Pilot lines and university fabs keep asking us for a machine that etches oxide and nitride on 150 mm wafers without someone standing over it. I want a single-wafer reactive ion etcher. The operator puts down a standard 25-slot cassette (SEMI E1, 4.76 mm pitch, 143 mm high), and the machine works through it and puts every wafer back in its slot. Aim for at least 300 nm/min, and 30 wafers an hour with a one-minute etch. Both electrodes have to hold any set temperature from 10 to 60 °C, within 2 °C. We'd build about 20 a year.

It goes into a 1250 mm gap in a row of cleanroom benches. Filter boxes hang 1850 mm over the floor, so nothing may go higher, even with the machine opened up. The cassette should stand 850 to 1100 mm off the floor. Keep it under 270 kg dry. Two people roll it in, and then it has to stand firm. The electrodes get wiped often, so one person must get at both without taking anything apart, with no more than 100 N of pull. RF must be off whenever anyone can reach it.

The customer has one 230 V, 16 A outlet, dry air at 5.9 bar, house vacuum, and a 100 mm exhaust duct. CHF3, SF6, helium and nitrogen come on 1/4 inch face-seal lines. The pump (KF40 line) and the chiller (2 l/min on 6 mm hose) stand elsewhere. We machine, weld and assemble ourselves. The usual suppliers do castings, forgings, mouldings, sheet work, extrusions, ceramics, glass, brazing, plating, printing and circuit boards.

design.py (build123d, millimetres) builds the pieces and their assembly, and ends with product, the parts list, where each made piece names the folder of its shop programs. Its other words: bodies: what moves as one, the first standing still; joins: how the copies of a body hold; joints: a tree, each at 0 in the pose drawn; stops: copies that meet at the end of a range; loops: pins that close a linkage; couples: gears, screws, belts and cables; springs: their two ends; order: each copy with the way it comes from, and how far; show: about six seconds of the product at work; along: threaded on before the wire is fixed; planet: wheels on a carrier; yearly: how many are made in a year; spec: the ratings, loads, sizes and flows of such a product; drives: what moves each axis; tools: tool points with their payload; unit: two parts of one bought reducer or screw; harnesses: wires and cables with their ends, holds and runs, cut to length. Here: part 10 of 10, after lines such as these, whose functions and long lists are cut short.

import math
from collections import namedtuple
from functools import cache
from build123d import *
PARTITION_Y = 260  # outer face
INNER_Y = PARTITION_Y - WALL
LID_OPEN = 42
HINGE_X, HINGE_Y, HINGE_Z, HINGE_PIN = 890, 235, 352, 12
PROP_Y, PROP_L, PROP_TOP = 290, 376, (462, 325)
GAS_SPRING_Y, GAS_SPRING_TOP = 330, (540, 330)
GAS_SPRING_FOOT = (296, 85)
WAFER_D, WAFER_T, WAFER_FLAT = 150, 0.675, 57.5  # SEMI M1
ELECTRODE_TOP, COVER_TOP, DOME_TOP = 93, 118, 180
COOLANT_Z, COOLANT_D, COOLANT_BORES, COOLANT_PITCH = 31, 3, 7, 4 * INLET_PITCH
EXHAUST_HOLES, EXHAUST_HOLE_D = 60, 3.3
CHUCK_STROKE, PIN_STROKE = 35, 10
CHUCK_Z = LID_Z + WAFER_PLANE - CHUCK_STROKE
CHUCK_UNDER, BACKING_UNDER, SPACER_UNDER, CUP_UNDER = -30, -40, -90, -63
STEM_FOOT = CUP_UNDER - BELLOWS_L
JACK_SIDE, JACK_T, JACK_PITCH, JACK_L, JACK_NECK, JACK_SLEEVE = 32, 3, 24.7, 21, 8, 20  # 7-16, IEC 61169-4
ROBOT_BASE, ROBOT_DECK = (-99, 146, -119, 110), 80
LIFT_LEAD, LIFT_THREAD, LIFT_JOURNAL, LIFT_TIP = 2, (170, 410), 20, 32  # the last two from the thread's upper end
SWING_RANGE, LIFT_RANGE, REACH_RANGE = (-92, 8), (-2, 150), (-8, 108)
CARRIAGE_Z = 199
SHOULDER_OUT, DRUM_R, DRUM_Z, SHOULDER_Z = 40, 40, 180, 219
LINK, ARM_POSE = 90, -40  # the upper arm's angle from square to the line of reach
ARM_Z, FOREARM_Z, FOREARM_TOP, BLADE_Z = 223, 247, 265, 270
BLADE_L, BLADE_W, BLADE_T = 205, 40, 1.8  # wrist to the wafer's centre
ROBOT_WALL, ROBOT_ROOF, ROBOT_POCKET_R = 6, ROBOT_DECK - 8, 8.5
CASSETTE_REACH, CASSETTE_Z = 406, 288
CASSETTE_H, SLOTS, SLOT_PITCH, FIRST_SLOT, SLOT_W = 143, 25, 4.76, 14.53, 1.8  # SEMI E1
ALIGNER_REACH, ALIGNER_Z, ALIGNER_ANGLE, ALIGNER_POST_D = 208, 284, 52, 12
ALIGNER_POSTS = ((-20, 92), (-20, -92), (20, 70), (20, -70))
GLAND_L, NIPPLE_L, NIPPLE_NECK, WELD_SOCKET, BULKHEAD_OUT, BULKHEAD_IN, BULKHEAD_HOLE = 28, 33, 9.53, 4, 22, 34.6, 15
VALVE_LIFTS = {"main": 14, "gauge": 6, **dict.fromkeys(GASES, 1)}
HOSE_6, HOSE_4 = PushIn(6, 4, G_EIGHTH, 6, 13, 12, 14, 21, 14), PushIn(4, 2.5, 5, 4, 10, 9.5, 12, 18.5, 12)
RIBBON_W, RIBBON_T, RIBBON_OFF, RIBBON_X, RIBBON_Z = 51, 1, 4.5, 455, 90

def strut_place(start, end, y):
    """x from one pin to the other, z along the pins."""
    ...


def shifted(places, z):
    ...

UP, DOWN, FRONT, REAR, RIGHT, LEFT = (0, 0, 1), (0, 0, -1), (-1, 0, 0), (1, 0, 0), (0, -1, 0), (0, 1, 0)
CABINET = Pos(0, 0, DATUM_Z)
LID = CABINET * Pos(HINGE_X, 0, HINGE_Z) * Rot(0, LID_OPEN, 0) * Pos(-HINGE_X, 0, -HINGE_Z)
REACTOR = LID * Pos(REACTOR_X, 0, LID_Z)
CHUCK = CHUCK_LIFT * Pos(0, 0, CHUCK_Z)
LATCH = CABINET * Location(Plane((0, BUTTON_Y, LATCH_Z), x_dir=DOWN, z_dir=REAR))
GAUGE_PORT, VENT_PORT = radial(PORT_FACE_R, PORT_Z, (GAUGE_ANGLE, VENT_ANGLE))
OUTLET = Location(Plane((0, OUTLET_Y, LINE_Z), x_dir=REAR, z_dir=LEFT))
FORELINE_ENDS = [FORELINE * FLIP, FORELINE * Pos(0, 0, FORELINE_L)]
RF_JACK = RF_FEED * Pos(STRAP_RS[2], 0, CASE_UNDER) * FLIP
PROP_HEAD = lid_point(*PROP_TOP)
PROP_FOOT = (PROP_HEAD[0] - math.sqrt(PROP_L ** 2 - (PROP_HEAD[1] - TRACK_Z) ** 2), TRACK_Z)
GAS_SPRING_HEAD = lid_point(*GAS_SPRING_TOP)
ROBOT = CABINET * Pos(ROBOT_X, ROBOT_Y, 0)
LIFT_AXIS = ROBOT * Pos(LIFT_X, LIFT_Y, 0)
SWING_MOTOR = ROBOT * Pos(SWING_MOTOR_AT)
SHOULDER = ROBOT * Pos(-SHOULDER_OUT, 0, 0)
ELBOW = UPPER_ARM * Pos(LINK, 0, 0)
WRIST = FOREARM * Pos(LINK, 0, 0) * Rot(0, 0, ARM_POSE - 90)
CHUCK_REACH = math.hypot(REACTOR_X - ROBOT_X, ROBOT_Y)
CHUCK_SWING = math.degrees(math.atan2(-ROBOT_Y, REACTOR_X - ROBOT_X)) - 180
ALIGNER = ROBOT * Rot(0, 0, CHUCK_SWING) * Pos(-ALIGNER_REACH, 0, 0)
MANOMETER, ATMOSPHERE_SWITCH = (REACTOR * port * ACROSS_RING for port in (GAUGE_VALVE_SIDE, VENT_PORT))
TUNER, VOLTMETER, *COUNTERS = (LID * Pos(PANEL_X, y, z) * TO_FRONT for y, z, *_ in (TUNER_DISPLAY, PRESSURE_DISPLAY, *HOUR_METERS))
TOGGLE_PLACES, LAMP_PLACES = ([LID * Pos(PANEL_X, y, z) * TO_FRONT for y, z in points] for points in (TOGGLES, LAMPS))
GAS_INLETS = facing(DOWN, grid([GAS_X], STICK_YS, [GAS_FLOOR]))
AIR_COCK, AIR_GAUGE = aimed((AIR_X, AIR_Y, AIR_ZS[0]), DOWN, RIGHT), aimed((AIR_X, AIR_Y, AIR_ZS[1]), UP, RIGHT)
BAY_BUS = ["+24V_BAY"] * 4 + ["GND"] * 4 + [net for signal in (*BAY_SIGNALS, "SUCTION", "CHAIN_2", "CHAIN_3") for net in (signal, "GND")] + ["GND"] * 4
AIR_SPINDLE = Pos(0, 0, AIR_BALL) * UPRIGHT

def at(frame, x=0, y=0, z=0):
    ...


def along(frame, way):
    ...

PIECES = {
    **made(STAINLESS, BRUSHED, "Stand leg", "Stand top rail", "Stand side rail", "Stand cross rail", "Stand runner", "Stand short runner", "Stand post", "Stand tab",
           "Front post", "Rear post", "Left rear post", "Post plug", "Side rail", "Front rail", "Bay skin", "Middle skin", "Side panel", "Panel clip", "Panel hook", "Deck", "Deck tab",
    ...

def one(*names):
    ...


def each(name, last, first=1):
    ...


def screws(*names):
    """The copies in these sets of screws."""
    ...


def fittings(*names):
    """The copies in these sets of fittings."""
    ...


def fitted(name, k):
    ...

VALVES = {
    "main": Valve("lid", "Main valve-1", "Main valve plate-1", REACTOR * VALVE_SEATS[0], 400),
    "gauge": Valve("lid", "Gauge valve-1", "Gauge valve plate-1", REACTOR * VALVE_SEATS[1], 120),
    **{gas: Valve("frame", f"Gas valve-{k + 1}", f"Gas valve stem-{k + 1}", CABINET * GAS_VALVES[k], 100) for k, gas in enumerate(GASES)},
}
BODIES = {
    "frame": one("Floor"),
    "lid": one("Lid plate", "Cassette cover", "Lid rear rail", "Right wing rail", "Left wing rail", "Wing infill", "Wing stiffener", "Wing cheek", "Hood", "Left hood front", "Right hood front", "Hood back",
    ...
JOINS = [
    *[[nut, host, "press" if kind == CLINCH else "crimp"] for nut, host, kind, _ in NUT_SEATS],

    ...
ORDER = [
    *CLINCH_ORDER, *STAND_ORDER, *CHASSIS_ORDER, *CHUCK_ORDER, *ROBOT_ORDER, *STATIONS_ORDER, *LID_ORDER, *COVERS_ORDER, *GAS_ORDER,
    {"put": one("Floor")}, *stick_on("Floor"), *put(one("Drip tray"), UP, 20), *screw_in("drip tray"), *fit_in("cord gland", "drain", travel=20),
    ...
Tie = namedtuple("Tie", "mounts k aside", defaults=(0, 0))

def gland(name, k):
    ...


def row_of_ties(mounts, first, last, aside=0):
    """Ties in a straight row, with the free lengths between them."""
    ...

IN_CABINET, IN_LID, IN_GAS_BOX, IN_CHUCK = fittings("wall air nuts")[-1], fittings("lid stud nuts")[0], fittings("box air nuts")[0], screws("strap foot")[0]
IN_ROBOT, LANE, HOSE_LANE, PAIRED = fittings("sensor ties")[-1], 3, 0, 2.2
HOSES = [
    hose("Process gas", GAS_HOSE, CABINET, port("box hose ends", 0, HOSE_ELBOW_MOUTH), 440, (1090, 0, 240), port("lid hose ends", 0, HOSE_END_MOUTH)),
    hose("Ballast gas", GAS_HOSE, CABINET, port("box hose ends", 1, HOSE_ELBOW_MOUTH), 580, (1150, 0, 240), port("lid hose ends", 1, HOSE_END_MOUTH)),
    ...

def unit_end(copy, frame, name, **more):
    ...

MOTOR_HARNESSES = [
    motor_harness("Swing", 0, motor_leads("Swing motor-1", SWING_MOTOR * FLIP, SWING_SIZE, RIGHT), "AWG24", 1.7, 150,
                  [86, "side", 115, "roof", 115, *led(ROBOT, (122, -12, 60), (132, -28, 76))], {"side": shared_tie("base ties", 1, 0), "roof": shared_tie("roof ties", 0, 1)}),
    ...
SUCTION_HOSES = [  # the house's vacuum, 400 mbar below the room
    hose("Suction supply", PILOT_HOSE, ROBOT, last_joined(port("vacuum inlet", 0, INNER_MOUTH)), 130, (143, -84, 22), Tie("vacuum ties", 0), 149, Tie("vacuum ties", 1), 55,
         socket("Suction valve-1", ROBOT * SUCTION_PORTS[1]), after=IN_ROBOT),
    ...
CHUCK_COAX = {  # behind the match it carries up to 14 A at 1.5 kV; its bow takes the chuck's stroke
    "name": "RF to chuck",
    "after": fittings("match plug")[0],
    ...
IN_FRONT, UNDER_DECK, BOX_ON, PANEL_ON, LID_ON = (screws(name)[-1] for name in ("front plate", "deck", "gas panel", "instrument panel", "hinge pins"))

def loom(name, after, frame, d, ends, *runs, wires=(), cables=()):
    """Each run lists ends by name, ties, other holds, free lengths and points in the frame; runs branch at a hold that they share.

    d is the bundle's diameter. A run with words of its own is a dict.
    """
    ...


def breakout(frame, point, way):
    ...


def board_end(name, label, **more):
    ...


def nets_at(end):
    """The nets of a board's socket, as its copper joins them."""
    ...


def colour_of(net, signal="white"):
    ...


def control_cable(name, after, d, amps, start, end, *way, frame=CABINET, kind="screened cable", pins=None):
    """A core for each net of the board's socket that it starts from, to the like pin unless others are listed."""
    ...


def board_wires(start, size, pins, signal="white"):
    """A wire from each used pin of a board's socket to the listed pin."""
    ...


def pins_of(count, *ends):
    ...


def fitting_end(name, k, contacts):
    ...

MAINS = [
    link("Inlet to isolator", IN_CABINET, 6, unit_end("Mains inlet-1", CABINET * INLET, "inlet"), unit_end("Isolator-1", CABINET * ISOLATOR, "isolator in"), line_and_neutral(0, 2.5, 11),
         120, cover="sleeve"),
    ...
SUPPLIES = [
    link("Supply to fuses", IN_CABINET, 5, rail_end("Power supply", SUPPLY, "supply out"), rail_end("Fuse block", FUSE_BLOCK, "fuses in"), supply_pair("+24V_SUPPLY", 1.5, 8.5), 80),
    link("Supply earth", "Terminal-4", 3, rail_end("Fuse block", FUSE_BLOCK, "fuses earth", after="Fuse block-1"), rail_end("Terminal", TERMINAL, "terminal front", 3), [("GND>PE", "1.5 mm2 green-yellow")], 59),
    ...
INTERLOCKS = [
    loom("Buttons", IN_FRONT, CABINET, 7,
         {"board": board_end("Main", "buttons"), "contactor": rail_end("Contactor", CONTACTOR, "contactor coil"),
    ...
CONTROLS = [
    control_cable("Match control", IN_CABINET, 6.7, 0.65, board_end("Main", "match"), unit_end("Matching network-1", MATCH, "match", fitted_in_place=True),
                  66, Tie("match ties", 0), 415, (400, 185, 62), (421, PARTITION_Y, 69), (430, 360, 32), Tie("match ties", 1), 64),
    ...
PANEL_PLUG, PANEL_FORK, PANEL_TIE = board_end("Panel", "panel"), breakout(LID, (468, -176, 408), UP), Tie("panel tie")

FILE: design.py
INSTRUMENTS = [
    control_cable("Tuner", PANEL_ON, 4.6, 0.125, board_end("Panel", "tuner"), unit_end("Tuner display-1", TUNER, "tuner"), 130),
    control_cable("Pressure display", PANEL_ON, 3.8, 0.04, board_end("Panel", "display"), unit_end("Pressure display-1", VOLTMETER, "voltmeter"),
                  140, (467, -85, 402), (492, -22, 389), frame=LID, kind="cable"),
    control_cable("Manometer", IN_LID, 4.8, 0.04, board_end("Panel", "manometer"), unit_end("Manometer-1", MANOMETER, "manometer"),
                  146, (478, -82, 408), (480, -45, 380), Tie("gauge ties", 0, 2.5), 235, (492, 62, 425), (535, 82, 505), frame=LID, pins=(4, 9, 1, 8, 5)),
    control_cable("Atmosphere switch", IN_LID, 3.5, 0.02, board_end("Panel", "atmosphere"), unit_end("Atmosphere switch-1", ATMOSPHERE_SWITCH, "atmosphere switch"),
                  132, (492, -88, 396), (491, -50, 368), *row_of_ties("gauge ties", 0, 1, -2), 136, *row_of_ties("gauge ties", 2, 3), 130, frame=LID, kind="cable"),
    loom("Instrument panel", PANEL_ON, LID, 4.5,
         {"board": PANEL_PLUG, **{f"{name} {k}": unit_end(f"{piece}-{k}", place, name) for piece, name, places in (
             ("Toggle", "toggle", TOGGLE_PLACES), ("Panel lamp", "lamp", LAMP_PLACES), ("Hour meter", "hour meter", COUNTERS)) for k, place in enumerate(places, 1)}},
         ["board", 20, PANEL_FORK, 80, (452, -160, 426), (432, -158, 426), PANEL_TIE],
         [PANEL_TIE, 55, (440, -152, 474), "toggle 1"], [PANEL_TIE, 55, (440, -169, 474), "toggle 2"], [PANEL_TIE, 110, (450, -190, 486), "toggle 3"],
         [PANEL_FORK, 70, (460, -150, 426), "lamp 1"], [PANEL_FORK, 110, (474, -215, 440), "lamp 2"], [PANEL_FORK, 85, (468, -152, 418), (452, -141, 392), "lamp 3"],
         [PANEL_FORK, 60, (472, -195, 428), "hour meter 1"], [PANEL_FORK, 80, (480, -194, 420), (474, -210, 398), "hour meter 2"],
         wires=board_wires(PANEL_PLUG, "AWG26", [f"toggle {k}.{pin}" for k in (1, 2, 3) for pin in (1, 3)] + [f"toggle {k}.2" for k in (1, 2, 3)]
                           + pins_of(2, "lamp 1", "lamp 2", "lamp 3", "hour meter 1", "hour meter 2"))),
]


def ribbon_clip(k):
    place = fitted("ribbon clips", k)
    return {"by": fittings("ribbon clips")[k], "at": at(place, z=RIBBON_OFF), "along": along(place, REAR), "row": along(place, LEFT)}


def reed_loom(name, after, socket, switches, fork, trunk, low, high):
    start = board_end("Interface", socket, after=IN_CABINET, fitted_in_place=True)
    return loom(name, after, CABINET, 4, {"board": start, **{end: fitting_end(switches, k, "reed") for k, end in enumerate(("low", "high"))}},
                {"via": ["board", *trunk, fork], "cover": "sleeve"}, [fork, low, "low"], [fork, high, "high"], wires=board_wires(start, "AWG24 flex", pins_of(2, "low", "high")))


RIBBON_INSIDE, RIBBON_OUTSIDE = RIBBON_OFF - INNER_Y, -PARTITION_Y - RIBBON_OFF
ROBOT_PLUG, BASE_FORK, TURRET_FORK, COLUMN_FORK = board_end("Interface", "robot", after=IN_CABINET), Tie("sensor ties"), Tie("turret tie"), Tie("column ties", 1, 6)
COLUMN_PLUG = {"on": "Robot base-1", "by": "Micro-Fit 2x5", "at": at(ROBOT, ROBOT_BASE[0] + ROBOT_WALL + 6.5, 14, 28), "row": list(UP)}
SENSORS = [
    loom("Ribbon", IN_CABINET, CABINET, RIBBON_T, {"main": board_end("Main", "bay", exit=list(REAR)), "bay": board_end("Interface", "bay", exit=list(RIGHT))},
         {"via": ["main", 229, (RIBBON_X, -147, 36), (RIBBON_X, RIBBON_INSIDE, 36), ribbon_clip(0), 206, (RIBBON_X, RIBBON_INSIDE, 158), (RIBBON_X, RIBBON_OUTSIDE, 158),
                  (RIBBON_X, RIBBON_OUTSIDE, RIBBON_Z), ribbon_clip(1), 80, ribbon_clip(2), 171, (670, RIBBON_OUTSIDE, RIBBON_Z), (670, -275, 184), "bay"], "dressed": True},
         cables=[{"kind": "ribbon 40-way", "from": "main", "to": "bay", "cores": [[net, str(k), str(k), "grey", 0.05] for k, net in enumerate(BAY_BUS, 1)]}]),
    loom("Robot sensors", IN_ROBOT, ROBOT, 4.2,
         {"board": ROBOT_PLUG, "swing": fitting_end("swing sensor", 0, "sensor"), "valve": unit_end("Suction valve-1", ROBOT, "suction valve"),
          "column": {**COLUMN_PLUG, "out": list(LEFT), "mates": "Column sensors.base"}},
         {"via": ["board", 105, at(CABINET, 548, -240, 208), Tie("shelf ties", 2, 2), 145, at(CABINET, 430, -258, 172), *row_of_ties("bay ties", 0, 1, 2), 75, *row_of_ties("bay ties", 2, 3), 125, (-61, 107, 25), BASE_FORK], "cover": "ties"},
         [BASE_FORK, 34, "column"], ["swing", 110, (-45, 84, 44), (-76, 80, 33), BASE_FORK], [BASE_FORK, 92, Tie("roof ties", 1), 95, (-76, -80, 56), "valve"],
         wires=board_wires(ROBOT_PLUG, "AWG26 PTFE flex", pins_of(3, "swing") + pins_of(9, "column") + pins_of(4, "valve"), "yellow")),
    loom("Column sensors", IN_ROBOT, ROBOT, 3.2,
         {"base": {**COLUMN_PLUG, "out": list(RIGHT), "mates": "Robot sensors.column", "fitted_in_place": True},
          "low": fitting_end("lift sensors", 0, "sensor"), "high": fitting_end("lift sensors", 1, "sensor"), "reach": fitting_end("reach sensor", 0, "sensor")},
         ["base", 29, Tie("sensor ties", 1), 280, (-62, -40, 21), (-18, 2, 17), (-3, 3, 38), (-3, 3, 144), (-4, -8, 155), TURRET_FORK, 75, (16, -43, 156), *row_of_ties("column ties", 0, 1, COLUMN_FORK.aside)],
         [TURRET_FORK, 29, "low"], [COLUMN_FORK, 140, (24, -38, 395), (2, -36, 420), "high"], [COLUMN_FORK, 240, (42, -38, 362), (58, -36, 310), (42, -36, 236), "reach"],
         wires=[[net, start, end, f"AWG26 PTFE flex {colour_of(net, 'yellow')}", 0.02]
                for net, start, end in zip(nets_at(ROBOT_PLUG)[3:], pins_of(9, "base"), pins_of(3, "low", "high", "reach"))]),
    control_cable("Cassette sensor", IN_CABINET, 3.5, 0.02, board_end("Interface", "cassette"), fitting_end("cassette sensor", 0, "sensor"),
                  100, (548, -215, 200), Tie("shelf ties", 2, -2.5), 150, (424, -256, 174), *row_of_ties("bay ties", 0, 1, -2.5), 126, (385, -295, 30), *row_of_ties("cassette ties", 0, 1), 148, (205, -370, 28),
                  *row_of_ties("post ties", 0, 1), 70, kind="cable"),
    control_cable("Aligner sensor", screws("interface board")[-1], 3.5, 0.02, board_end("Interface", "aligner"), fitting_end("aligner sensor", 0, "sensor"),
                  110, {"tie": "Aligner post-1", **breakout(ALIGNER, (ALIGNER_POSTS[0][0], ALIGNER_POSTS[0][1] - ALIGNER_POST_D / 2 - 1.8, 240), UP)}, 90, kind="cable"),
    reed_loom("Chuck switches", IN_CABINET, "chuck", "chuck switches", breakout(CABINET, (645, -80, 80), LEFT),
              [95, (645, -215, 196), Tie("shelf ties", 1), 145, (645, -132, 150), (645, -115, 90)], 70, 50),
    reed_loom("Pin switches", IN_CHUCK, "pins", "pin switches", breakout(CABINET, (625, -58, 200), REAR),
              [85, (603, -215, 196), Tie("shelf ties", 0), 210, (597, -132, 150), (592, -100, 98), gland("air glands", 2), 52], 55, 55),
]


# ---------------------------------------------------------------- product


def hinge(name, on, moves, point, axis, **more):
    return {"name": name, "type": "hinge", "on": on, "moves": moves, "at": point, "axis": list(axis), **more}


def slide(name, on, moves, point, axis, travel, **more):
    return {"name": name, "type": "slide", "on": on, "moves": moves, "at": point, "axis": list(axis), "range": list(travel), **more}


def strut_pin(point, y):
    return at(CABINET, point[0], y, point[1])


def mate(copy, name, face):
    return [copy, name, at(face), along(face, UP)]


def flow(medium, bar, bore, mouths, valve=None, lift=None):
    """A passage between two mouths, each with z outward."""
    return {"of": medium, "bar": bar, "bore": bore, "in": at(mouths[0], z=-2), "out": at(mouths[1], z=-2), **({"open": {valve: lift}, "shut": {valve: 0}} if valve else {})}


def reach_to(distance):
    """The shoulder's turn from the pose as drawn that puts the wafer so far from the swing axis."""
    return round(math.degrees(math.asin((distance - SHOULDER_OUT - BLADE_L) / (2 * LINK))) - ARM_POSE, 2)


GAS_SPRING_WAY = along(strut_place(GAS_SPRING_FOOT, GAS_SPRING_HEAD, 0), REAR)
HAND_OVER = CHUCK_Z - 1 + PIN_STROKE - BLADE_Z - BLADE_T  # the lift at which the raised pins touch the wafer
INTO_SLOT = CASSETTE_Z + FIRST_SLOT - WAFER_T / 2 - BLADE_Z - BLADE_T

product = {
    "name": "Single-wafer reactive ion etcher, 150 mm",
    "yearly": 20,
    "pieces": PIECES,
    "bodies": BODIES,
    "joins": JOINS,
    "joints": [
        hinge("lid", "frame", "lid", at(CABINET, HINGE_X, 0, HINGE_Z), LEFT, range=[-LID_OPEN, 0]),
        hinge("prop", "lid", "prop", strut_pin(PROP_HEAD, PROP_Y), LEFT),
        hinge("spring swing", "frame", "spring tube", strut_pin(GAS_SPRING_FOOT, GAS_SPRING_Y), LEFT),
        slide("spring stroke", "spring tube", "spring rod", strut_pin(GAS_SPRING_HEAD, GAS_SPRING_Y), GAS_SPRING_WAY, (-245, 4)),
        hinge("latch", "frame", "latch", at(LATCH), REAR, range=[0, 90], holds_by=one("Latch washer", "Latch head")),
        slide("chuck", "frame", "chuck", at(CHUCK), UP, (0, CHUCK_STROKE), after={"lid": -LID_OPEN}),
        slide("pins", "chuck", "pins", at(CHUCK), UP, (0, PIN_STROKE)),
        hinge("swing", "frame", "column", at(ROBOT, z=ROBOT_DECK), UP, range=list(SWING_RANGE)),
        hinge("swing motor", "frame", "swing rotor", at(SWING_MOTOR), UP),
        slide("lift", "column", "carriage", at(LIFT_AXIS, z=CARRIAGE_Z), UP, LIFT_RANGE),
        hinge("lift screw", "column", "lift rotor", at(LIFT_AXIS, z=LIFT_THREAD[1]), UP),
        hinge("reach", "carriage", "upper arm", at(SHOULDER, z=ARM_Z), UP, range=list(REACH_RANGE)),
        hinge("elbow", "upper arm", "forearm", at(ELBOW, z=FOREARM_Z), UP, range=[-2 * angle for angle in reversed(REACH_RANGE)]),
        hinge("wrist", "forearm", "blade", at(WRIST, z=BLADE_Z), UP, range=list(REACH_RANGE)),
        hinge("air cock", "frame", "air lever", at(CABINET * AIR_COCK * AIR_SPINDLE), RIGHT, range=[0, 90], holds_by=one("Air cock", "Air cock lever")),
        *[slide(f"{name} valve", valve.body, f"{name} stem", at(valve.frame), along(valve.frame, UP), (0, VALVE_LIFTS[name])) for name, valve in VALVES.items()],
    ],
    "loops": [
        {"between": ["spring rod", "lid"], "at": strut_pin(GAS_SPRING_HEAD, GAS_SPRING_Y), "axis": list(LEFT)},
        {"between": ["frame", "prop"], "type": "slot", "at": strut_pin(PROP_FOOT, PROP_Y - 20), "axis": list(LEFT), "along": list(REAR)},
    ],
    "couples": [
        {"follows": "swing motor", "drive": "swing", "between": one("Swing pinion", "Swing wheel"), "belt": "Swing belt-1"},
        {"follows": "lift screw", "drive": "lift", "ratio": -360 / LIFT_LEAD, "between": one("Lift screw", "Lift nut"), "unit": True},
        # Each arm belt rolls round a pulley that stands still on the link before, so the next link turns the other way.
        {"follows": "elbow", "drive": "reach", "ratio": -2, "between": one("Elbow hub", "Shoulder pulley"), "belt": "Arm belt-1", "planet": True},
        {"follows": "wrist", "drive": "elbow", "ratio": -0.5, "between": one("Wrist hub", "Elbow pulley"), "belt": "Arm belt-2", "planet": True},
    ],
    "stops": [
        {"joint": "lid", "at": 0, "between": one("Prop pin", "Prop track")},
        {"joint": "lid", "at": -LID_OPEN, "between": one("Right wing rail", "Lid pad")},
        *[{"joint": "latch", "at": angle, "between": one("Latch pin", "Latch guide")} for angle in (0, 90)],
        {"joint": "chuck", "at": 0, "between": one("Chuck cylinder rod", "Chuck cylinder")},
        {"joint": "chuck", "at": CHUCK_STROKE, "between": one("Chuck", "Insulator ring")},
        *[{"joint": "pins", "at": z, "between": one("Pin cylinder rod", "Pin cylinder")} for z in (0, PIN_STROKE)],
        *[{"joint": "lift", "at": z, "between": one("Lift carriage", "Column")} for z in LIFT_RANGE],
        *[{"joint": "swing", "at": angle, "between": ["Swing dog-1", screw]} for angle, screw in zip(SWING_RANGE, screws("swing stops"))],
        *[{"joint": "reach", "at": angle, "between": one("Upper arm plate", "Reach dog")} for angle in REACH_RANGE],
        *[{"joint": f"{name} valve", "at": z, "between": [valve.stem, valve.case]} for name, valve in VALVES.items() for z in (0, VALVE_LIFTS[name])],
    ],
    "springs": [
        {"copy": "Gas spring rod-1", "from": ["frame", strut_pin(GAS_SPRING_FOOT, GAS_SPRING_Y)], "to": ["lid", strut_pin(GAS_SPRING_HEAD, GAS_SPRING_Y)]},
        {"copy": "Bellows-1", "from": ["chuck", at(CHUCK, z=CUP_UNDER)], "to": ["pins", at(CHUCK, z=STEM_FOOT)]},
    ],
    "drives": [  # cylinders at 5.9 bar
        {"joint": "chuck", "by": one("Chuck cylinder", "Chuck cylinder rod"), "rated": 1150, "peak": 1150, "speed": 40, "brake": False},
        {"joint": "pins", "by": one("Pin cylinder", "Pin cylinder rod"), "rated": 118, "peak": 118, "speed": 20, "brake": False},
        {"joint": "swing", "by": one("Swing motor", "Swing motor shaft"), "rated": 1.4, "peak": 2.2, "speed": 120, "brake": False},
        {"joint": "lift", "by": one("Lift motor", "Lift motor shaft"), "rated": 170, "peak": 300, "speed": 40, "brake": True},
        {"joint": "reach", "by": one("Reach motor", "Reach motor shaft"), "rated": 0.9, "peak": 1.4, "speed": 90, "brake": False},
        *[{"joint": f"{name} valve", "by": [valve.case, valve.stem], "rated": valve.newtons, "peak": valve.newtons, "speed": 50, "brake": False} for name, valve in VALVES.items()],
    ],
    "tools": [
        {"on": "Blade-1", "at": at(WRIST, BLADE_L, 0, BLADE_Z + BLADE_T), "payload_kg": 0.06},
        {"on": "Chuck-1", "at": at(CHUCK), "payload_kg": 0.06},
    ],
    # Supplies and what they feed, with the harness in brackets
    # 230 V, 11 A from the inlet by isolator and C16 residual-current breaker (Mains to rail): the 24 V, 10 A supply, 1.3 A (Mains on rail),
    #   and by the contactor the generator with its fans, 9 A (Mains to generator). Its RF reaches the chuck by the matching network (RF to match, RF to chuck).
    # 24 V, earthed at its minus, by the fuse block: computer 1.7 A (Supply to computer), screen 0.8 A (Supply to screen), main board 6.1 A (Supply to board).
    # The computer works the main board (Parallel port), which has a fuse for each branch:
    #   drives 2.7 A, by the stop button and the interlock relay: three drivers (Swing, Lift, Reach driver), their motors and the lift's brake (Swing, Lift, Reach motor);
    #   valves 0.3 A, behind the same two contacts: chuck, pins, main and gauge valve (Valves), six gas valves (Gas box, Pilots);
    #   matching network 1.3 A (Match control); five flow controllers 0.85 A (Gas box, each controller); buttons, their lamps and the contactor's coil 0.3 A (Buttons);
    #   lid 0.3 A (Lid): displays, gauges, toggles, lamps and hour meters (Tuner, Pressure display, Manometer, Atmosphere switch, Instrument panel);
    #   bay 0.2 A (Ribbon): axis sensors and suction valve (Robot, Column sensors), stations (Cassette, Aligner sensor), lifts (Chuck, Pin switches).
    # The interlock relay holds by the switches of lid, latch, coolant flow, gas box exhaust and side panels (Interlock chain, Right panel),
    #   and closes the generator's loop (Generator control).
    "harnesses": [*HOSES, *SUCTION_HOSES, *MOTOR_HARNESSES, CHUCK_COAX, *MAINS, *SUPPLIES, *INTERLOCKS, *CONTROLS, *INSTRUMENTS, *SENSORS],
    "order": ORDER,
    "show": [
        {"move": {"air cock": 90, "lift": HAND_OVER + 3}, "seconds": 0.4},
        {"move": {"swing": round(CHUCK_SWING, 2)}, "seconds": 0.7},
        {"move": {"reach": reach_to(CHUCK_REACH)}, "seconds": 0.7},
        {"move": {"pins": PIN_STROKE, "lift": HAND_OVER}, "seconds": 0.3},
        {"move": {"pins": 0, "lift": HAND_OVER + 3}, "seconds": 0.3},
        {"move": {"reach": 0}, "seconds": 0.6},
        {"move": {"swing": 0, "chuck": CHUCK_STROKE}, "seconds": 0.7},
        {"move": {"lift": INTO_SLOT}, "seconds": 0.3},
        {"move": {"reach": reach_to(CASSETTE_REACH), "chuck": 0}, "seconds": 0.7},
        {"move": {"lid": -LID_OPEN}, "seconds": 1.1},
        {"move": {"latch": 90, "chuck": CHUCK_STROKE}, "seconds": 0.5},
        {"move": {f"{name} valve": lift for name, lift in VALVE_LIFTS.items() if name != "vent"}, "seconds": 0.3},
    ],
    "spec": {
        "grams": 216000,  # an estimate, dry, with stand and generator
        "size": [None, 1104, None],  # over the side panels' screws
        "mates": [
            mate("Foreline flange-2", "KF40 flange", REACTOR * FORELINE_ENDS[1]),
            *[mate(copy, "face seal 1/4 male", CABINET * place) for copy, place in zip(fittings("gas inlets"), shifted(GAS_INLETS, BULKHEAD_OUT))],
            mate("RF jack-1", "7-16 jack", CHUCK * RF_JACK * Pos(0, 0, JACK_L)),
            mate("Outlet stub-1", "KF40 flange", REACTOR * OUTLET),
            mate("Port stub-1", "KF16 flange", REACTOR * GAUGE_PORT),
            mate("Port stub-2", "KF16 flange", REACTOR * VENT_PORT),
            mate("Chuck-1", "wafer chuck 150", CHUCK),
            mate("Wafer ring-1", "wafer pocket 150", CHUCK),
            ["Cassette-1", "wafer slots 150"],
        ],
        "vacuum": one("Chamber body", "Upper electrode", "Exhaust cover", "Insulator ring", "Chuck", "Pin cup", "Bellows", "Window", "Outlet stub", "Foreline")
                  + each("Port stub", 2) + each("Foreline flange", 2),
        "mbar": 0.02,
        "flows": [
            flow("water", 3, HOSE_6.bore, [fitted("chuck water", k) for k in (0, 1)]),
            flow("water", 3, HOSE_6.bore - 1, [fitted("jacket water", k) for k in (0, 1)]),
            flow("water", 3, COOLANT_D, [fitted("electrode water", k) for k in (0, 1)]),
            flow("nitrogen", 2, 1, (fitted("gas inlets", 1), fitted("gas outlets", 0)), "N2 valve", VALVE_LIFTS["N2"]),
            flow("nitrogen", 0, EXHAUST_HOLE_D, (REACTOR * Pos(0, 0, COVER_TOP), REACTOR * FORELINE_ENDS[1]), "main valve", VALVE_LIFTS["main"]),
            flow("air", 5.9, HOSE_6.bore, (CABINET * AIR_COCK * Pos(0, 0, 32), fitted("cabinet air", 0)), "air cock", 90),
        ],
        "wetted": one("Showerhead", "Water plate", "Exhaust ring", "Chamber body", "Upper electrode", "Gas baffle", "Exhaust cover", "Insulator ring", "Wafer ring", "Chuck", "Window") + each("Lift pin", 3),
        "meets": ["CHF3 plasma", "SF6 plasma"],
        "wafer": WAFER_D,
        "range_c": [6, 65],
        "hot": dict.fromkeys(one("Showerhead", "Exhaust ring", "Chuck"), 65),  # held by the coolant
        "volts": 230,
        "watts": 2500,
    },
}
